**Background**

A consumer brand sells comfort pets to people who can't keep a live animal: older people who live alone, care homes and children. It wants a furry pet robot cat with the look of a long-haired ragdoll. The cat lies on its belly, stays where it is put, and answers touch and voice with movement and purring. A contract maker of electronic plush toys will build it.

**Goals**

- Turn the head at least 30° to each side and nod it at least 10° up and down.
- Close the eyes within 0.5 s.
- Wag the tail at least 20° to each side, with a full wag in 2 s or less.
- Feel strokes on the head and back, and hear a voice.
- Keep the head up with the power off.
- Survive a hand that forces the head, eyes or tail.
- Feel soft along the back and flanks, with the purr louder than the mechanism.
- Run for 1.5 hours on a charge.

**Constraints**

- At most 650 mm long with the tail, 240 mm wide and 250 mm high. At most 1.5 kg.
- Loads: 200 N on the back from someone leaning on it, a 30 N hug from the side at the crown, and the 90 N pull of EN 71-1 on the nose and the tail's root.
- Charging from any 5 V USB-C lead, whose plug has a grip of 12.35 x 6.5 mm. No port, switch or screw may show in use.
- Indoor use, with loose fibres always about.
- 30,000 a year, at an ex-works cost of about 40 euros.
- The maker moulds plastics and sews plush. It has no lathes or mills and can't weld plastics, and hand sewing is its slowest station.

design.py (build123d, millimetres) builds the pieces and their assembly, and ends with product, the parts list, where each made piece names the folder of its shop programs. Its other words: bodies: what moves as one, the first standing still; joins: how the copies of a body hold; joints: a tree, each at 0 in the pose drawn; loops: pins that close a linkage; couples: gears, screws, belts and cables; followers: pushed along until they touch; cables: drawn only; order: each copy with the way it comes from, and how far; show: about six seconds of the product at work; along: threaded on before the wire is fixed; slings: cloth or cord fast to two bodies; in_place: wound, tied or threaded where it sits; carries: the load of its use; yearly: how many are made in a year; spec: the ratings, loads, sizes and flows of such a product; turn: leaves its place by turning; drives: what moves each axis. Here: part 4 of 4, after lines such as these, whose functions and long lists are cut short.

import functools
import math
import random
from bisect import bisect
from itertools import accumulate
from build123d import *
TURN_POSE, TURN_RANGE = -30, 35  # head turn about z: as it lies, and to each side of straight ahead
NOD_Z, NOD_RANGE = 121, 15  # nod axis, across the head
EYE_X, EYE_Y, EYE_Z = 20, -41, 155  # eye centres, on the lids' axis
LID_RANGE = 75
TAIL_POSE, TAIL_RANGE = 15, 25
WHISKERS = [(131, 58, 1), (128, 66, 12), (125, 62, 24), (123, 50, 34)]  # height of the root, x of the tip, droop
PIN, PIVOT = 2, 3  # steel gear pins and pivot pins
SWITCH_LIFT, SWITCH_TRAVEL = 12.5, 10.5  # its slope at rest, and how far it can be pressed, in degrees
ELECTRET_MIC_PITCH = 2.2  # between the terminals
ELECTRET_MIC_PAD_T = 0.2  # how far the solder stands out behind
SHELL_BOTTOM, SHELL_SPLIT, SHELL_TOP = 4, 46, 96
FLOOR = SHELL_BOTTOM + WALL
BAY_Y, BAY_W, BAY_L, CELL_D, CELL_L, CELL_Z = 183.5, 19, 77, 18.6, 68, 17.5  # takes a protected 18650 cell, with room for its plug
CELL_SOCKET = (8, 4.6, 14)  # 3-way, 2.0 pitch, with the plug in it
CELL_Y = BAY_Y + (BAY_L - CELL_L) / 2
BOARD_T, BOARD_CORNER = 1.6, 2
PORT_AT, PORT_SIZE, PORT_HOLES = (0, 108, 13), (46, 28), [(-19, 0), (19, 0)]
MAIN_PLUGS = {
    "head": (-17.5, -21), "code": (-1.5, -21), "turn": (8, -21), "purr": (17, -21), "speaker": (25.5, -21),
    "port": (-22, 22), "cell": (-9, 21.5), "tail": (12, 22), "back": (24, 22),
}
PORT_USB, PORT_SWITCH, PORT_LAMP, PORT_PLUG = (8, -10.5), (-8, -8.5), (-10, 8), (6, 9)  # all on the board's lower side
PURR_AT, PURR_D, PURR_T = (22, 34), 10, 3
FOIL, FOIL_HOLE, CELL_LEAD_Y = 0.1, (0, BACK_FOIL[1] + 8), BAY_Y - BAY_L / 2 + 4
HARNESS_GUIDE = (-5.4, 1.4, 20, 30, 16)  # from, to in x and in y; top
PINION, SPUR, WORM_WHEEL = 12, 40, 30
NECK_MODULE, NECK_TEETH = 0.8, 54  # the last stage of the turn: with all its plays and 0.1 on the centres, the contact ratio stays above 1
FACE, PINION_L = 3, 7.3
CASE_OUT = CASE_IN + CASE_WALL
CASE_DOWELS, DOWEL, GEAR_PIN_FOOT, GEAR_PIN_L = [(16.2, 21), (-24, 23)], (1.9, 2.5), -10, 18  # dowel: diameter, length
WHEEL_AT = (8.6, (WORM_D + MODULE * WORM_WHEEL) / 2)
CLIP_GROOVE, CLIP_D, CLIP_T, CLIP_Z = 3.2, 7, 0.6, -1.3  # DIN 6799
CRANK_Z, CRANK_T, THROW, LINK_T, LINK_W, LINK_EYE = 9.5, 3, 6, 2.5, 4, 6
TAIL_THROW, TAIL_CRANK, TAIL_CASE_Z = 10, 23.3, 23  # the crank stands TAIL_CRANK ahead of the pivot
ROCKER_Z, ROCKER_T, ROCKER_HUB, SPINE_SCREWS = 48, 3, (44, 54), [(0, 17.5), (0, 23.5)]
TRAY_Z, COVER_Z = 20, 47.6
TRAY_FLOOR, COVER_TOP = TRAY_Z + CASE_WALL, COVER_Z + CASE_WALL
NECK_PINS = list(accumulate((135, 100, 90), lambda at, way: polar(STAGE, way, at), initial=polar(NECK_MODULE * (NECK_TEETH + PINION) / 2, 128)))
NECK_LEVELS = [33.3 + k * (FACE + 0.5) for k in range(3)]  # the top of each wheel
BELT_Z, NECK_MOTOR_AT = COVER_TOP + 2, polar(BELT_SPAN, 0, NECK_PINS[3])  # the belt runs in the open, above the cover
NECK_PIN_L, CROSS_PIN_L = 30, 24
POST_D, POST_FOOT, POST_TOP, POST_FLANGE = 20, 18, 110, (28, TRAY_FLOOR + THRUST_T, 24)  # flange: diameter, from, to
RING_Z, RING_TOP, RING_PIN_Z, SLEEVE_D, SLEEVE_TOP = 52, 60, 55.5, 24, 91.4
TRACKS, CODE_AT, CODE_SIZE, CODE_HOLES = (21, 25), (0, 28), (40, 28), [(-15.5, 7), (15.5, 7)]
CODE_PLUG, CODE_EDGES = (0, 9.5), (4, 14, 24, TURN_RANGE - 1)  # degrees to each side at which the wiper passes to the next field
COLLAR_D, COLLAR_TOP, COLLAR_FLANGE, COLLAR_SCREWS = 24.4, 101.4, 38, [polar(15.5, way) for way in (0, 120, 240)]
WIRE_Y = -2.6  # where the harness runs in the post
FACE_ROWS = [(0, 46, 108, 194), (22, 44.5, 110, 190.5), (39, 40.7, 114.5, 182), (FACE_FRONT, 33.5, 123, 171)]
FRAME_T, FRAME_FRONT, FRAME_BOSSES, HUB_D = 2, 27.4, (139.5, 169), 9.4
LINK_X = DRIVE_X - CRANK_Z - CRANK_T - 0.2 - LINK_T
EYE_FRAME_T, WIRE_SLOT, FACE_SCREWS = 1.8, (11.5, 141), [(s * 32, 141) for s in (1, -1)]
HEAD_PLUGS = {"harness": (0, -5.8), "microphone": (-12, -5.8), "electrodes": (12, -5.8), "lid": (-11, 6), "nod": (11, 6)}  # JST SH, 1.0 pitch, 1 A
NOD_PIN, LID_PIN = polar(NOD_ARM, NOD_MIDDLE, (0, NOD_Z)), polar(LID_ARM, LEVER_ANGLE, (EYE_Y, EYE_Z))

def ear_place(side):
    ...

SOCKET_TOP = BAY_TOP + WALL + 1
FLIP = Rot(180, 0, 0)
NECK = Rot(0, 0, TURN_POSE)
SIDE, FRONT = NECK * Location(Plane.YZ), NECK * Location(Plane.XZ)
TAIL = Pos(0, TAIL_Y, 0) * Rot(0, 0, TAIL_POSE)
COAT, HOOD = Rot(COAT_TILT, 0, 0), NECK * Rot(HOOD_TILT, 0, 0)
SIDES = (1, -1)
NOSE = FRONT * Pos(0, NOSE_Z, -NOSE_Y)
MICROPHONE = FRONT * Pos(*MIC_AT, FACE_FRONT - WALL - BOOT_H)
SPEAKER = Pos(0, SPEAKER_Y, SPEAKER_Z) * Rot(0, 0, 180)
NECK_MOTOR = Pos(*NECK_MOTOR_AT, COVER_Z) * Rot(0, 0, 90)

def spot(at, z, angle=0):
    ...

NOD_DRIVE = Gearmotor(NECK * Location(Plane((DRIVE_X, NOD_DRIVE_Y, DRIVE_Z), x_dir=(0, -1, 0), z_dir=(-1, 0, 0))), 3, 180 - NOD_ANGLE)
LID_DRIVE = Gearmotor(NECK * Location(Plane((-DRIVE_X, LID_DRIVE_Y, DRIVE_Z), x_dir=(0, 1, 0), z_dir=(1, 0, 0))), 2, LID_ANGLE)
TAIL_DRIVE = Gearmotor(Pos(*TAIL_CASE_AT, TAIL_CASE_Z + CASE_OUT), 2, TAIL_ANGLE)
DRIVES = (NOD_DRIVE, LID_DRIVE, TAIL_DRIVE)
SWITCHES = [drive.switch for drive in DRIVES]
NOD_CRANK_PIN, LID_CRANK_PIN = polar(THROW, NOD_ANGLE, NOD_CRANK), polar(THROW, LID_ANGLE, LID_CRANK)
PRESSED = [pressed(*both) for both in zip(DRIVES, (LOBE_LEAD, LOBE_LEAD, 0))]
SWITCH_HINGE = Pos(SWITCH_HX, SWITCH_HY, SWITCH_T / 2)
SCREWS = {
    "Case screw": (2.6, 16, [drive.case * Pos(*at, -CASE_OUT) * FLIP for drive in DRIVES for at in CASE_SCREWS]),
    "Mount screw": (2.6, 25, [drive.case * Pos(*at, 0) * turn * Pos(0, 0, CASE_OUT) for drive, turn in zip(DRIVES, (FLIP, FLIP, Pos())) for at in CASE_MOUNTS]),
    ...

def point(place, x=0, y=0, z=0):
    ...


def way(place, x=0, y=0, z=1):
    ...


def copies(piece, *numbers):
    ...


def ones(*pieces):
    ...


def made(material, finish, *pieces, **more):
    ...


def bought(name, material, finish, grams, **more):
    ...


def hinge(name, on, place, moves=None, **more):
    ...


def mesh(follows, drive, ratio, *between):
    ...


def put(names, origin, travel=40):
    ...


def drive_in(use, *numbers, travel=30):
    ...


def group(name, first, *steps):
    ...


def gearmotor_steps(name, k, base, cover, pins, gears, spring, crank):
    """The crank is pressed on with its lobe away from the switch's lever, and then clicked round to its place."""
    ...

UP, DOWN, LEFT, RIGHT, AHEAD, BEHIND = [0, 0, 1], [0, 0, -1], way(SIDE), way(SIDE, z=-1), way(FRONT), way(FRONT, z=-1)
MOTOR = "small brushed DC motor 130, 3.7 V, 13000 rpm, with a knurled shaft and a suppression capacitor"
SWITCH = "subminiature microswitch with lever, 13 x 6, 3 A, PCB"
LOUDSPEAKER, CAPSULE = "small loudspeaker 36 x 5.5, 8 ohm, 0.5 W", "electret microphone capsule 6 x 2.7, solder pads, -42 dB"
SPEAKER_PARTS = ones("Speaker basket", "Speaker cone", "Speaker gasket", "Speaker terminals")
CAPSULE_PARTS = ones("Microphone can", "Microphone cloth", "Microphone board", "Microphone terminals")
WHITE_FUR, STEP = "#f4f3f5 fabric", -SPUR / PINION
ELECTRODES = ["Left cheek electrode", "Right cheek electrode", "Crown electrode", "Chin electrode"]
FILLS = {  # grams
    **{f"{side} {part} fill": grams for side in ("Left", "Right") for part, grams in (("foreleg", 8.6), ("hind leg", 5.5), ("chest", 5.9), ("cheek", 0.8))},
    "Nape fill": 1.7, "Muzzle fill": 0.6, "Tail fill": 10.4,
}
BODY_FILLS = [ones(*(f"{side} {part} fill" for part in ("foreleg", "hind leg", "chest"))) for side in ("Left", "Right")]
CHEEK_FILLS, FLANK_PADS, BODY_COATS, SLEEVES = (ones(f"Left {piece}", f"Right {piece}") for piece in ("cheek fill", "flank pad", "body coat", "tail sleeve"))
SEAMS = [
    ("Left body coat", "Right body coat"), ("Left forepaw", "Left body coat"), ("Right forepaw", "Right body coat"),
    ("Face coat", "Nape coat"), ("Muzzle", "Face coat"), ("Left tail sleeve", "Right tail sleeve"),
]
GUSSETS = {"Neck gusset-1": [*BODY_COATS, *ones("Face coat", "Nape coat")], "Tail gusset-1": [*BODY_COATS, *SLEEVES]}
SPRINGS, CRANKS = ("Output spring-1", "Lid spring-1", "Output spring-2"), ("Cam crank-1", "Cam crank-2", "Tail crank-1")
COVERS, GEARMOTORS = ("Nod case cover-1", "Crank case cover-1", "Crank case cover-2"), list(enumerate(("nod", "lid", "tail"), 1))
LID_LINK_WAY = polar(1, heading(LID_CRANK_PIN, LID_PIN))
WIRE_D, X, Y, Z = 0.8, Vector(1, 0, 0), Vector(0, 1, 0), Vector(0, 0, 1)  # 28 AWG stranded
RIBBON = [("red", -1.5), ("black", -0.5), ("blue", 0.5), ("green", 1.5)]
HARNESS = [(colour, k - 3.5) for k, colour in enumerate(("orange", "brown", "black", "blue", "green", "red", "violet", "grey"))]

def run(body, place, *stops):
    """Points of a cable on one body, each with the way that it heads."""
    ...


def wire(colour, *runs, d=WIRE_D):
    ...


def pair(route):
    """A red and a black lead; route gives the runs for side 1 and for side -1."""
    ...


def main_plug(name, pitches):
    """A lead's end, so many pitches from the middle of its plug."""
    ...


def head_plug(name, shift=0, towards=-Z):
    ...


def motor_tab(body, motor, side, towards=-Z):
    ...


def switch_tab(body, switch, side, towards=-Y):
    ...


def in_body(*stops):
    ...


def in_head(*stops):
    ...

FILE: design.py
def down_the_neck(k):
    """Side by side through the yoke and the hollow post, then in two rows under the neck drive and up to the main board."""
    x, row, plug_x = k % 4 - 2, math.copysign(0.5, k), MAIN_PLUGS["head"][0]
    post = run("neck", NECK, *(((k, WIRE_Y, z), -Z) for z in (POST_TOP + 1, POST_TOP - 8, RING_PIN_Z)))
    slack = in_body(((x, row - 3, TRAY_Z + 2), -Z), *(((x - 2, y, 11 + row), Y) for y in (12, HARNESS_GUIDE[3] + 1)))
    return [*post, *slack, *in_body(((plug_x + k, 66, 12), Y), ((plug_x + k, 78, 28), Z), ((plug_x + 2 * k, 85, 42), Y)), *main_plug("head", k)]


def to_drive_plug(side, name, pin):
    """Through a slot of the eye frame, over the head board, and into a gearmotor's plug."""
    x = HEAD_PLUGS[name][0] + side * (pin - 1.5)
    return [*in_head(((x, -FRAME_FRONT - 1, WIRE_SLOT[1]), -Y), ((x, -38, WIRE_SLOT[1]), -Y), ((x, -41.5, 137.8), -Z)), *head_plug(name, side * (pin - 1.5))]


CABLES = [
    *(
        wire(colour, *runs, d=1.3)
        for colour, k in (("red", -1), ("white", 0), ("black", 1))
        for runs in (
            [in_body(((2 * k, CELL_Y - CELL_L / 2, CELL_Z - 6.5), -Y), ((2 * k, CELL_LEAD_Y, SOCKET_TOP - CELL_SOCKET[2]), Z))],
            [in_body(((2 * k, CELL_LEAD_Y, SOCKET_TOP), Z), ((2 * k, CELL_LEAD_Y, 35), Z), ((2 * k - 4.5, 141.5, 44), (-1, -2, 0))), main_plug("cell", k)],
        )
    ),
    *(
        wire(colour, in_body(((PORT_PLUG[0] + 2 * k, PORT_AT[1] + PORT_PLUG[1], PORT_AT[2] - 2), Y), ((k - 8, 130, 13), (-1, 0.4, 0.2)), ((k - 22, 145, 28), Z), ((k - 22, 140, 41), -Y)), main_plug("port", k))
        for colour, k in RIBBON
    ),
    *(
        wire(colour, run("body", spot(CODE_AT, COVER_TOP), ((CODE_PLUG[0] + k, CODE_PLUG[1], BOARD_T + 2), Z)), in_body(((k, 50, 64), Y), ((k - 1, 80, 54), (0, 1, -1))), main_plug("code", k))
        for colour, k in (("red", -1), ("white", 0), ("black", 1))
    ),
    wire("yellow", in_body(((*FOIL_HOLE, SHELL_TOP), -Z), ((*FOIL_HOLE, SHELL_TOP - 6), -Z)), main_plug("back", -0.5)),
    *pair(lambda s: [motor_tab("body", NECK_MOTOR, s), in_body(((26 + s, 70, 12), (-0.2, 1, 0)), ((21 + s, 78, 26), (-0.5, 0, 1)), ((9 + s, 85, 42), Y)), main_plug("turn", s / 2)]),
    *pair(lambda s: [motor_tab("body", TAIL_DRIVE.motor, s), in_body(((-39, 252 + s, 45), Z), ((-24, 238 + s, 53), (1, -1.3, 0)), ((8 + s, 170, 48), -Y)), main_plug("tail", s / 2 - 1)]),
    *pair(lambda s: [switch_tab("body", TAIL_DRIVE.switch, s), in_body(((-2 + s, 235, 48), (0.3, -1, 0)), ((12 + s, 170, 48), -Y)), main_plug("tail", s / 2 + 1)]),
    *pair(lambda s: [run("body", SPEAKER, ((-s * 1.6, -11.25, -4.3), -Z)), in_body(((14 + s, 84, 64), (0.6, 0.4, -1))), main_plug("speaker", s / 2)]),
    *pair(lambda s: [in_body(((PURR_AT[0] + s / 2, PURR_AT[1] + PURR_D / 2, FLOOR + 1.5), Y), ((21 + s, 70, 9), Y), ((22 + s, 81, 26), Z), ((18 + s, 86, 42), Y)), main_plug("purr", s / 2)]),
    *(
        wire(colour, head_plug("harness", k, Z), in_head(((k, -38, 122.7), -Y), ((k, -40.5, 120.2), -Z), ((k, -38, 117.7), (0, 1, -0.1)), ((k, -28, 116.4), Y), ((k, -16, 119.5), Y), ((k, -7.5, 115.5), (0, 1, -0.6))), down_the_neck(k))
        for colour, k in HARNESS
    ),
    *pair(lambda s: [
        motor_tab("head", NOD_DRIVE.motor, s),
        in_head(((16 + s / 2, 31, 131), -Z), ((16 + s / 2, 24, 126), -Y), ((16 + s / 2, -18, 127), -Y), ((14 + s / 2, -23.8, 134), Z)),
        to_drive_plug(1, "nod", 2.5 + s / 2),
    ]),
    *pair(lambda s: [switch_tab("head", NOD_DRIVE.switch, s), in_head(((4.5, -20, 163 + s / 2), (0, -1, 0.4)), ((8, -23.8, 163 + s / 2), (1, 0, -0.4)), ((10 + s / 2, -23.8, 157), -Z), ((10 + s / 2, -23.8, 146), -Z)), to_drive_plug(1, "nod", 0.5 + s / 2)]),
    *pair(lambda s: [motor_tab("head", LID_DRIVE.motor, -s, (s, 0.6, -0.8)), to_drive_plug(-1, "lid", 2.5 + s / 2)]),
    *pair(lambda s: [
        switch_tab("head", LID_DRIVE.switch, s, (-1, -1, -0.8)),
        in_head(((-6.45, -8, 139 - s / 2), -Y), ((-6.45, -21.8, 141 - s / 2), -Y)),
        to_drive_plug(-1, "lid", 0.5 + s / 2),
    ]),
    *pair(lambda s: [run("head", MICROPHONE, ((-s * ELECTRET_MIC_PITCH / 2, 0, -ELECTRET_MIC_PAD_T), -Z)), in_head(((-17 - s / 2, -39, 132), -Z), ((-15 - s / 2, -42, 126), (0.6, 0, -1))), head_plug("microphone", -s / 2)]),
    *(
        wire("yellow", in_head(((s * 46.2, -7, 149), Y), ((s * 45, -2, 149), -s * X), ((s * 37, -12, 140), (-s * 0.3, -1, -0.8)), ((s * 32.5, -28, 130.5), (-s * 0.2, -1, 0)), (across, (-s, -0.1, 0))), head_plug("electrodes", 1 + s / 2))
        for s, across in ((1, (21, -42, 127)), (-1, (-5, -44, 128.5)))
    ),
    wire("yellow", in_head(((0, -7, 194.1), Y), ((0, -2, 193), -Z), ((5, -14, 183), (0.2, -1, -0.5)), ((12, -24, 168), -Z), ((14, -24, 147), -Z), ((14.2, -FRAME_FRONT - 1, WIRE_SLOT[1]), -Y), ((15, -38, 141), -Y), ((13, -42, 130), -Z)), head_plug("electrodes", -0.5)),
    wire("yellow", in_head(((7, -27.5, 110.6), (0, 1, -0.25)), ((7, -22, 109.4), Y), ((7, -19, 112.5), Z), ((7, -22, 115.6), -Y), ((7, -29, 116.4), -Y), ((7.5, -37, 117.8), (0, -1, 0.2)), ((9, -40.5, 120.6), Z)), head_plug("electrodes", -1.5)),
    *(wire("white", in_head(((s * 21, -65, z), (s, -0.35, 0.1)), ((s * reach, -62, z - droop), (s, 0.3, -droop / 22))), d=0.35) for s in SIDES for z, reach, droop in WHISKERS),
]

product = {
    "name": "Ragdoll robot cat",
    "yearly": 30000,
    "pieces": {
        **made("ABS", "ivory plastic", "Lower shell", "Upper shell", "Cell cover", "Face shell", "Rear shell", "Head frame", "Eye frame"),
        **made("ABS", "grey plastic", "Neck tray", "Neck cover", "Nod case base", "Nod case cover", "Crank case base", "Crank case cover", "Collar", "Pulley keeper"),
        **made("acetal (POM)", "white plastic", "Spur gear", "Neck pinion", "Worm wheel", "Output gear", "Neck gear", "Pulley pinion", "Motor pulley"),
        **made("acetal (POM)", "white plastic", "Output shaft", "Cam crank", "Tail crank", "Neck post", "Clutch ring", "Yoke", "Nod link", "Lid lever", "Tail rocker"),
        **made("PA6", "ivory plastic", "Worm", "Lid link", "Coat anchor", "Tail spine"),
        **made("PET", "white plastic", "Thrust washer"),
        **made("ABS", "white plastic", "Eyelid"),
        **made("acrylic", "#1e8fe0 plastic", "Iris"),
        **made("ABS", "black plastic", "Eye stem"),
        **made("ABS", "#c47c62 plastic", "Nose"),
        **made("TPE", "#e0a090 rubber", "Paw pads"),
        **made("silicone", "black rubber", "Microphone boot"),
        **made("foam", "grey foam", "Cell pad", "Back pad", "Left flank pad", "Right flank pad"),
        **made("spring steel", "steel", "Clutch spring", "Output spring", "Lid spring"),
        **made("phosphor bronze", "bronze", "Wiper", flexible=True),
        **made("FR4", "green", "Main board", "Port board", "Head board", "Code board"),
        **made("fabric", WHITE_FUR, "Left body coat", "Right body coat", "Left forepaw", "Right forepaw", "Face coat", "Nape coat", "Muzzle", "Ear lining"),
        **made("fabric", "#453b38 fabric", "Ear back"),
        **made("fabric", "#7a6a64 fabric", "Left tail sleeve", "Right tail sleeve"),
        "Motor": bought(MOTOR, "steel", "zinc steel", 16.6),
        "Motor shaft": bought(MOTOR, "steel", "steel", 0.27),
        "Purr motor": bought("coin vibration motor 10 x 3, 3 V, 80 mA, self-adhesive", "steel", "steel", 1),
        "Belt": bought("round drive belt 1.5 mm, endless, 150 long", "rubber", "black rubber", 0.32, flexible=True),
        "Home switch": bought(SWITCH, "pbt", "black plastic", 0.45),
        "Switch lever": bought(SWITCH, "stainless steel 301", "stainless steel", 0.1),
        "Switch terminals": bought(SWITCH, "brass", "silver-plated", 0.066),
        "Cell": bought("lithium-ion cell 18650, 68 long, 3.7 V, 2200 mAh, with protection circuit, thermistor and plug", "steel", "blue plastic", 46),
        "Cell socket": bought("wire-to-wire socket and plug, 3-way, 2.0 pitch, keyed, 3 A", "PA6", "white plastic", 0.6),
        "Speaker basket": bought(LOUDSPEAKER, "zinc steel", "zinc steel", 8.5),
        "Speaker cone": bought(LOUDSPEAKER, "paper or polyester film", "black", 0.26, flexible=True),
        "Speaker gasket": bought(LOUDSPEAKER, "grey board", "grey", 0.15),
        "Speaker terminals": bought(LOUDSPEAKER, "epoxy board with solder pads", "green", 0.057),
        "Microphone can": bought(CAPSULE, "aluminium", "aluminium", 0.16),
        "Microphone cloth": bought(CAPSULE, "polyester cloth", "black", 0.001),
        "Microphone board": bought(CAPSULE, "glass epoxy board", "green", 0.084),
        "Microphone terminals": bought(CAPSULE, "tinned copper", "tin", 0.004),
        **{name: bought("self-adhesive copper foil tape 0.1", "copper", "copper", grams, flexible=True) for name, grams in zip([*ELECTRODES, "Back electrode"], (0.5, 0.5, 0.5, 0.3, 2.3))},
        **{name: bought("polyester fibre fill, 30 kg/m3", "foam", "white fabric", grams) for name, grams in FILLS.items()},
        **{name: bought("polyester jersey band 0.6 thick, cut to length", "fabric", "white fabric", grams, flexible=True) for name, grams in (("Neck gusset", 3.5), ("Tail gusset", 1))},
        "Tail padding": bought("polyurethane foam tube 27 x 10, cut to 115", "foam", "grey foam", 2),
        "Closure tape": bought("sew-on hook-and-loop tape 20 wide", "fabric", "white fabric", 0.8),
        "Neck pin": {"bought": f"ISO2338 {PIN}x{NECK_PIN_L}"},
        "Cross pin": bought("knurled steel pin 2 x 24", "steel", "steel", 0.6),
        "Gear pin": {"bought": f"ISO2338 {PIN}x{GEAR_PIN_L}"},
        "Nod pin": bought("steel pin 5 x 24, knurled in the middle", "steel", "steel", 3.7),
        "Link pin": bought("steel pin 3 x 5, knurled at one end", "steel", "steel", 0.3),
        "Lid shaft": bought("steel pin 2 x 68, knurled at one end", "steel", "steel", 1.7),
        "Shaft clip": {"bought": f"DIN6799 {CLIP_GROOVE}"},
        **{use: {"bought": f"TAPPING {d}x{length}"} for use, (d, length, _) in SCREWS.items()},
    },
    "bodies": {
        "body": [],
        "neck": [*ones("Neck post", "Neck gear", "Clutch spring", "Clutch ring", "Wiper", "Wiper screw", "Cross pin", "Yoke", "Link pin"), *copies("Yoke screw")],
        **{f"turn gear {k}": [gear] for k, gear in enumerate(("Neck pinion-1", "Spur gear-1", "Spur gear-2"), 1)},
        "turn pulley": ["Pulley pinion-1"],
        "turn rotor": ["Motor shaft-4", "Motor pulley-1"],
        "head": [
            *ones("Head frame", "Nod pin", "Eye frame", "Lid shaft", "Head board", "Face shell", "Rear shell", "Microphone boot", *ELECTRODES), *CAPSULE_PARTS,
            *ones("Nod case base", "Nod case cover", "Crank case base", "Crank case cover"),
            *(name for piece in ("Motor", "Home switch", "Switch terminals", "Iris", "Eye stem", "Ear back", "Ear lining") for name in copies(piece, 1, 2)),
            *(name for use in ("Eye screw", "Eye frame screw", "Head board screw", "Nose screw", "Face screw", "Head screw") for name in copies(use)),
            *copies("Case screw", 1, 2, 3, 4), *copies("Mount screw", 1, 2, 3, 4), *copies("Gear pin", 1, 2, 3),
            *ones("Face coat", "Nape coat", "Muzzle", "Nose", "Nape fill", "Muzzle fill"), *CHEEK_FILLS,
        ],
        "lids": ["Lid lever-1", *copies("Eyelid", 1, 2)],
        "tail": [*ones("Tail rocker", "Tail spine", "Tail padding", "Tail fill"), *copies("Spine screw"), *SLEEVES],
        **{f"{name} rotor": [f"Motor shaft-{k}", f"Worm-{k}"] for k, name in GEARMOTORS},
        **{f"{name} wheel": [f"Worm wheel-{k}"] for k, name in GEARMOTORS},
        "nod gear": ["Spur gear-3"],
        **{f"{name} crank": [f"Output shaft-{k}", f"Output gear-{k}", f"Shaft clip-{k}", SPRINGS[k - 1], CRANKS[k - 1]] for k, name in GEARMOTORS},
        "nod link": ["Nod link-1"],
        "lid link": ["Lid link-1"],
        **{f"{name} switch": [f"Switch lever-{k}"] for k, name in GEARMOTORS},
    },
    "joins": [
        # Cranks and lids are driven by flats, and they and the gear pins are shut in at both ends: their light press only holds them for assembly.
        *([f"Worm-{k}", f"Motor shaft-{k}", "press"] for k in (1, 2, 3)),
        ["Motor pulley-1", "Motor shaft-4", "press"],
        *([crank, f"Output shaft-{k}", "press"] for k, crank in enumerate(CRANKS, 1)),
        *([f"Shaft clip-{k}", f"Output shaft-{k}", "snap"] for k in (1, 2, 3)),
        *([f"Gear pin-{k}", base, "press"] for k, base in enumerate(("Nod case base-1", "Nod case base-1", "Crank case base-1", "Crank case base-2"), 1)),
        *([pin, "Neck tray-1", "press"] for pin in copies("Neck pin", 1, 2, 3, 4)),
        ["Cross pin-1", "Clutch ring-1", "press"],
        ["Link pin-1", "Yoke-1", "press"],
        ["Nod pin-1", "Head frame-1", "press"],
        ["Lid shaft-1", "Eye frame-1", "press"],
        *([lid, "Lid lever-1", "press"] for lid in copies("Eyelid", 1, 2)),
        *([f"Home switch-{k}", cover, "glue"] for k, cover in enumerate(COVERS, 1)),
        ["Microphone can-1", "Microphone boot-1", "press"],
        ["Microphone boot-1", "Face shell-1", "press"],
        ["Speaker gasket-1", "Upper shell-1", "glue"],
        ["Purr motor-1", "Lower shell-1", "glue"],
        ["Cell socket-1", "Lower shell-1", "glue"],
        ["Cell pad-1", "Cell cover-1", "glue"],
        ["Back electrode-1", "Upper shell-1", "glue"],
        *([pad, "Upper shell-1", "glue"] for pad in ("Back pad-1", *FLANK_PADS)),
        *([foil, "Face shell-1", "glue"] for foil in ones(*ELECTRODES)),
        *([anchor, "Lower shell-1", "snap"] for anchor in copies("Coat anchor", 1, 2, 3, 4)),
        *([fill, coat, "rests"] for coat, fills in zip(BODY_COATS, BODY_FILLS) for fill in fills),
        *([fill, "Face shell-1", "glue"] for fill in CHEEK_FILLS),
        ["Nape fill-1", "Rear shell-1", "glue"],
        ["Tail padding-1", "Tail spine-1", "glue"],
        *([sleeve, "Tail padding-1", "glue"] for sleeve in SLEEVES),
        *([gusset_name, coat, "sew"] for gusset_name, coats in GUSSETS.items() for coat in coats),
        *([*ones(a, b), "sew"] for a, b in SEAMS),
        *([f"Coat anchor-{k}", coat, "sew"] for k, coat in enumerate(BODY_COATS * 2, 1)),
        *([tape, coat, "sew"] for tape in copies("Closure tape", 1, 2, 3) for coat in BODY_COATS),
        *([f"Paw pads-{k}", sole, "glue"] for k, sole in enumerate(ones("Left forepaw", "Left body coat", "Right forepaw", "Right body coat"), 1)),
        *([f"Ear back-{k}", other, "sew"] for k in (1, 2) for other in (f"Ear lining-{k}", "Face coat-1")),
        ["Face coat-1", "Face shell-1", "glue"],
    ],
    "joints": [
        hinge("turn", "body", Pos(0, 0, COLLAR_TOP), "neck", range=[-TURN_RANGE - TURN_POSE, TURN_RANGE - TURN_POSE]),
        hinge("nod", "neck", SIDE * Pos(0, NOD_Z, 0), "head", range=[-NOD_RANGE, NOD_RANGE]),
        hinge("lids", "head", SIDE * Pos(EYE_Y, EYE_Z, 0), range=[0, LID_RANGE]),
        hinge("wag", "body", TAIL * Pos(0, 0, ROCKER_Z), "tail", range=[-TAIL_RANGE - TAIL_POSE, TAIL_RANGE - TAIL_POSE]),
        *(hinge(name, "body", spot(at, z - FACE)) for name, at, z in zip(("turn gear 1", "turn gear 2", "turn gear 3", "turn pulley"), NECK_PINS, (*NECK_LEVELS, BELT_Z))),
        hinge("turn rotor", "body", spot(NECK_MOTOR_AT, COVER_TOP)),
        *(
            joint
            for name, on, drive in zip(("nod", "lid", "tail"), ("head", "head", "body"), DRIVES)
            for joint in (hinge(f"{name} rotor", on, drive.motor), hinge(f"{name} wheel", on, drive.case * Pos(*WHEEL_AT, 0)), hinge(f"{name} crank", on, drive.output))
        ),
        hinge("nod gear", "head", NOD_DRIVE.spur),
        hinge("nod link", "nod crank", SIDE * Pos(*NOD_CRANK_PIN, LINK_X + LINK_T / 2)),
        hinge("lid link", "lid crank", SIDE * Pos(*LID_CRANK_PIN, -LINK_X - LINK_T / 2)),
        *(
            hinge(f"{name} switch", on, switch * SWITCH_HINGE * FLIP, range=[-angle, SWITCH_TRAVEL - angle])
            for (_, name), on, switch, angle in zip(GEARMOTORS, ("head", "head", "body"), SWITCHES, PRESSED)
        ),
    ],
    "loops": [
        {"between": ["nod link", "neck"], "at": point(SIDE, *NOD_PIN, LINK_X + LINK_T / 2), "axis": LEFT},
        {"between": ["lid link", "lids"], "at": point(SIDE, *LID_PIN, -LINK_X - LINK_T / 2), "axis": LEFT},
        {"between": ["tail", "tail crank"], "type": "slot", "at": point(TAIL_DRIVE.output, TAIL_THROW, 0, ROCKER_Z + ROCKER_T / 2 - TAIL_CASE_Z - CASE_OUT), "axis": UP, "along": way(TAIL, 0, 1, 0)},
    ],
    "couples": [
        mesh("turn gear 1", "turn", -NECK_TEETH / PINION, "Neck pinion-1", "Neck gear-1"),
        mesh("turn gear 2", "turn gear 1", STEP, "Spur gear-1", "Neck pinion-1"),
        mesh("turn gear 3", "turn gear 2", STEP, "Spur gear-2", "Spur gear-1"),
        mesh("turn pulley", "turn gear 3", STEP, "Pulley pinion-1", "Spur gear-2"),
        {"follows": "turn rotor", "drive": "turn pulley", "between": ["Motor pulley-1", "Pulley pinion-1"], "belt": "Belt-1"},
        mesh("nod gear", "nod crank", STEP, "Spur gear-3", "Output gear-1"),
        mesh("nod wheel", "nod gear", STEP, "Worm wheel-1", "Spur gear-3"),
        mesh("lid wheel", "lid crank", STEP, "Worm wheel-2", "Output gear-2"),
        mesh("tail wheel", "tail crank", STEP, "Worm wheel-3", "Output gear-3"),
        *(mesh(f"{name} rotor", f"{name} wheel", -WORM_WHEEL, f"Worm-{k}", f"Worm wheel-{k}") for k, name in GEARMOTORS),
    ],
    "followers": [{"joint": f"{name} switch", "between": [f"Switch lever-{k}", CRANKS[k - 1]], "toward": -1} for k, name in GEARMOTORS],
    "slings": [["Neck gusset-1", "body", "head"], ["Tail gusset-1", "body", "tail"]],
    # A motor gives 1 mN m at 9,500 rpm and 0.65 A. Its bridge pulses it down to these speeds, and holds it to 0.74 A and 1.2 mN m (the lids' to 0.47 A and 0.6).
    # Turn: 500:1 at 60% gives 0.36 N m, and the clutch slips at 0.3. Nod: 333:1 at 28% and the crank give 0.41, and the clutch slips at 0.34.
    # Lids and tail: 100:1 at 37% and their cranks give 0.035 and, where the tail moves fastest, 0.058; a hand slips their clutches at 0.056 and 0.12.
    "drives": [
        {"joint": "turn", "by": ["Motor-4", "Motor shaft-4"], "rated": 0.2, "peak": 0.3, "speed": 70},
        {"joint": "nod", "by": ["Motor-1", "Motor shaft-1"], "rated": 0.15, "peak": 0.3, "speed": 30},
        {"joint": "lids", "by": ["Motor-2", "Motor shaft-2"], "rated": 0.02, "peak": 0.035, "speed": 150},
        {"joint": "wag", "by": ["Motor-3", "Motor shaft-3"], "rated": 0.05, "peak": 0.058, "speed": 100},
    ],
    # Rails:  CELL 3.7 V, 3 A: the protected 18650 cell, by a socket in its bay to the main board's fuse (holds 3 A).
    #         VBUS 5 V, 0.5 A: the USB-C socket; feeds the charger on the port board, which reaches the cell and its thermistor by a 4-way ribbon.
    #         VM 3.7 V, 3 A: the bridges (DRV8833: from 2.7 V, 1.5 A each), the amplifier and the purr motor. A motor takes 0.3 A in use; all four at their
    #         limits, with sound and purr, take 3 A. The power switch on the port board cuts VM and +3V0 through Q1; the charger stays on the cell.
    #         +3V0, 0.25 A: the regulator on the main board; feeds its logic, the code board (3-way ribbon) and the head board (8-way harness).
    # Loads:  nod and lid motors: bridge U6, through the harness and the head board. Turn and tail motors: bridge U7.
    #         Purr motor: Q2, pulsed down to 3 V. Loudspeaker: amplifier U1. The gear trains hold the pose; there is no brake, fan or stop button.
    # Inputs: code board (nine fields, one at each end of the turn), tail's home switch, back electrode, cell voltage and each motor's current: main board,
    #         which stops a motor that stays at its limit for 0.5 s. The head's home switches, microphone and four face electrodes: head board, over I2C.
    # Each gearmotor has one 4-way plug for its motor and switch, and the head comes off the neck with two screws and the harness's plug.
    "cables": CABLES,
    "order": [
        *gearmotor_steps("nod", 1, "Nod case base-1", COVERS[0], (1, 2), ["Spur gear-3"], SPRINGS[0], CRANKS[0]),
        *gearmotor_steps("lid", 2, "Crank case base-1", COVERS[1], (3,), [], SPRINGS[1], CRANKS[1]),
        *gearmotor_steps("tail", 3, "Crank case base-2", COVERS[2], (4,), [], SPRINGS[2], CRANKS[2]),
        group("neck cover", ["Neck cover-1"], put("Code board-1", UP), drive_in("Code board screw")),
        group("clutch ring", ["Clutch ring-1"], put("Wiper-1", DOWN), drive_in("Wiper screw")),
        group(
            "neck drive",
            ["Neck tray-1"],
            put(copies("Neck pin", 1, 2, 3, 4), UP),
            put(["Motor-4", "Motor shaft-4"], UP),
            *(put(name, UP, 100) for name in (*ones("Thrust washer", "Neck post", "Neck gear", "Neck pinion"), *copies("Spur gear", 1, 2), "@neck cover")),
            drive_in("Cover screw"),
            put(ones("Pulley pinion", "Motor pulley"), UP),
            put("Pulley keeper-1", UP),
            drive_in("Keeper screw"),
            put("Belt-1", UP),
            put("Clutch spring-1", UP, 100),
            put("@clutch ring", UP, 70),
            put("Cross pin-1", RIGHT, 30),
        ),
        group("rocker", ["Tail rocker-1"], put("Tail spine-1", UP), drive_in("Spine screw")),
        group("back", ["Upper shell-1"], put(SPEAKER_PARTS, DOWN, 60), put("Collar-1", UP), drive_in("Collar screw"), put("Back electrode-1", UP)),
        group("lids", ["Lid lever-1"], put("Lid link-1", LEFT), put("Eyelid-1", LEFT), put("Eyelid-2", RIGHT)),
        *(group(f"eye {k}", [f"Iris-{k}"], put(f"Eye stem-{k}", AHEAD)) for k in (1, 2)),  # the open lid hangs over the pupil's top, so the pupil goes in first
        group(
            "eyes",
            ["Eye frame-1"],
            {"put": ["@lids"], "path": [way(FRONT, z=11), way(SIDE, 60 * LID_LINK_WAY[0], 60 * LID_LINK_WAY[1], 0)]},
            *(put(f"@eye {k}", DOWN) for k in (1, 2)),
            drive_in("Eye screw"),
            put("Lid shaft-1", LEFT, 75),
        ),
        group("nod linkage", ["@nod drive"], put("Nod link-1", RIGHT, 10)),
        group(
            "head",
            ["Head frame-1"],
            put("@eyes", AHEAD, 80),
            drive_in("Eye frame screw"),
            put("@lid drive", RIGHT),
            drive_in("Mount screw", 3, 4),
            put("@nod linkage", LEFT),
            drive_in("Mount screw", 1, 2),
            put("Yoke-1", DOWN),
            put("Nod pin-1", RIGHT),
            put("Link pin-1", LEFT),
            put("Head board-1", AHEAD),
            drive_in("Head board screw"),
        ),
        group("microphone", ["Microphone boot-1"], put(CAPSULE_PARTS, AHEAD)),
        group(
            "face",
            ["Face shell-1"],
            put("@microphone", BEHIND, 60),
            *(put(foil, origin) for foil, origin in zip(ones(*ELECTRODES), (LEFT, RIGHT, UP, DOWN))),
            *(put(fill, origin) for fill, origin in zip(CHEEK_FILLS, (LEFT, RIGHT))),
            put("Face coat-1", AHEAD, 120),
            *(put(name, AHEAD, 30) for name in ones("Muzzle fill", "Muzzle", "Nose")),
            drive_in("Nose screw", travel=70),
        ),
        group("hatch", ["Cell cover-1"], put("Cell pad-1", UP)),
        {"put": ["Lower shell-1"]},
        put(ones("Purr motor", "Cell socket"), UP, 80),
        {"put": ["Port board-1"], "path": [[0, 2, 0], [0, 0, 80]]},  # its socket slides in under the well's roof
        drive_in("Port board screw", travel=70),
        put("Main board-1", UP, 60),
        drive_in("Main board screw", travel=50),
        put("@neck drive", UP, 60),
        drive_in("Tray screw"),
        put("@tail drive", UP, 60),
        drive_in("Mount screw", 5, 6),
        put("@rocker", UP),
        # The neck's harness is plugged in and led up the post before the back goes on; its other plug passes the yoke and goes to the head board.
        put("@back", UP, 80),
        drive_in("Shell screw", travel=90),
        put("@head", UP),
        *(drive_in("Yoke screw", k) for k in (1, 2)),
        put("@face", AHEAD, 120),
        drive_in("Face screw", travel=70),
        put("Rear shell-1", BEHIND, 70),
        drive_in("Head screw", travel=70),
        put("Cell-1", DOWN),
        put("@hatch", DOWN),
        drive_in("Hatch screw"),
        put("Back pad-1", UP),
        *(put(pad, [s, 0, 0], 80) for pad, s in zip(FLANK_PADS, SIDES)),
        put(copies("Coat anchor", 1, 2, 3, 4), DOWN, 15),
        # The halves of the coat are sewn together first, and the body goes in through the belly, with the ruff turned up
        group("left coat", ["Left body coat-1"], *(put(fill, [-1, 0, 0], 110) for fill in BODY_FILLS[0]), put(copies("Closure tape", 1, 2, 3), [-1, 0, 0], 20), put("Paw pads-2", DOWN, 10)),
        group("right coat", ["Right body coat-1"], *(put(fill, [1, 0, 0], 110) for fill in BODY_FILLS[1]), put("Paw pads-4", DOWN, 10)),
        put("@left coat", [1, 0, 0], 120),
        put("@right coat", [-1, 0, 0], 120),
        *(put(paw, way(COAT, 0, -1, 0), 50) for paw in ones("Left forepaw", "Right forepaw")),
        put(copies("Paw pads", 1, 3), DOWN, 10),
        put("Nape fill-1", BEHIND, 60),
        put("Nape coat-1", way(HOOD, 0, 1, 0), 80),
        *(group(f"ear {k}", [f"Ear back-{k}"], put(f"Ear lining-{k}", way(NECK * ear_place(s), 0, -1, 0), 25)) for k, s in enumerate(SIDES, 1)),
        *(put(f"@ear {k}", way(NECK * ear_place(s)), 20) for k, s in enumerate(SIDES, 1)),
        *(put(name, way(TAIL, 0, 1, 0), 130) for name in ones("Tail padding", "Tail fill")),
        *(put(sleeve, way(TAIL, s, 0, 0), 60) for sleeve, s in zip(SLEEVES, SIDES)),
        *({"put": [name], "in_place": "wound"} for name in GUSSETS),  # each band is laid round, and sewn to both coats and to its own end
    ],
    "show": [
        {"move": {"turn": 30, "nod": -10, "wag": -35}, "seconds": 1.2},
        {"move": {"turn": 60, "nod": 0, "wag": 8}, "seconds": 1},
        {"move": {"lids": LID_RANGE, "nod": 12, "wag": -35}, "seconds": 1.2},
        {"move": {"turn": 20, "lids": 0, "nod": -8, "wag": 8}, "seconds": 1.2},
        {"move": {"turn": 0, "lids": LID_RANGE, "nod": 0, "wag": -30}, "seconds": 0.8},
        {"move": {"lids": 0, "wag": 0}, "seconds": 0.6},
    ],
    "carries": [{"on": ["Upper shell-1"], "newtons": 200}],
    "spec": {
        "grams": 1200,
        "volts": 3.7,
        "run_hours": 1.5,
        "loads": [  # a hug from the side at the crown, and the 90 N pull of EN 71-1 on the nose and on the tail's root
            {"on": "Face shell-1", "newtons": 30, "way": LEFT, "at": point(FRONT, 0, FACE_ROWS[0][3] - 1, 5)},
            {"on": "Nose-1", "newtons": 90, "way": AHEAD, "at": point(NOSE, z=2)},
            {"on": "Tail rocker-1", "newtons": 90, "way": way(TAIL, 0, 1, 0), "at": point(TAIL, *SPINE_SCREWS[1], ROCKER_Z + ROCKER_T)},
        ],
    },
}
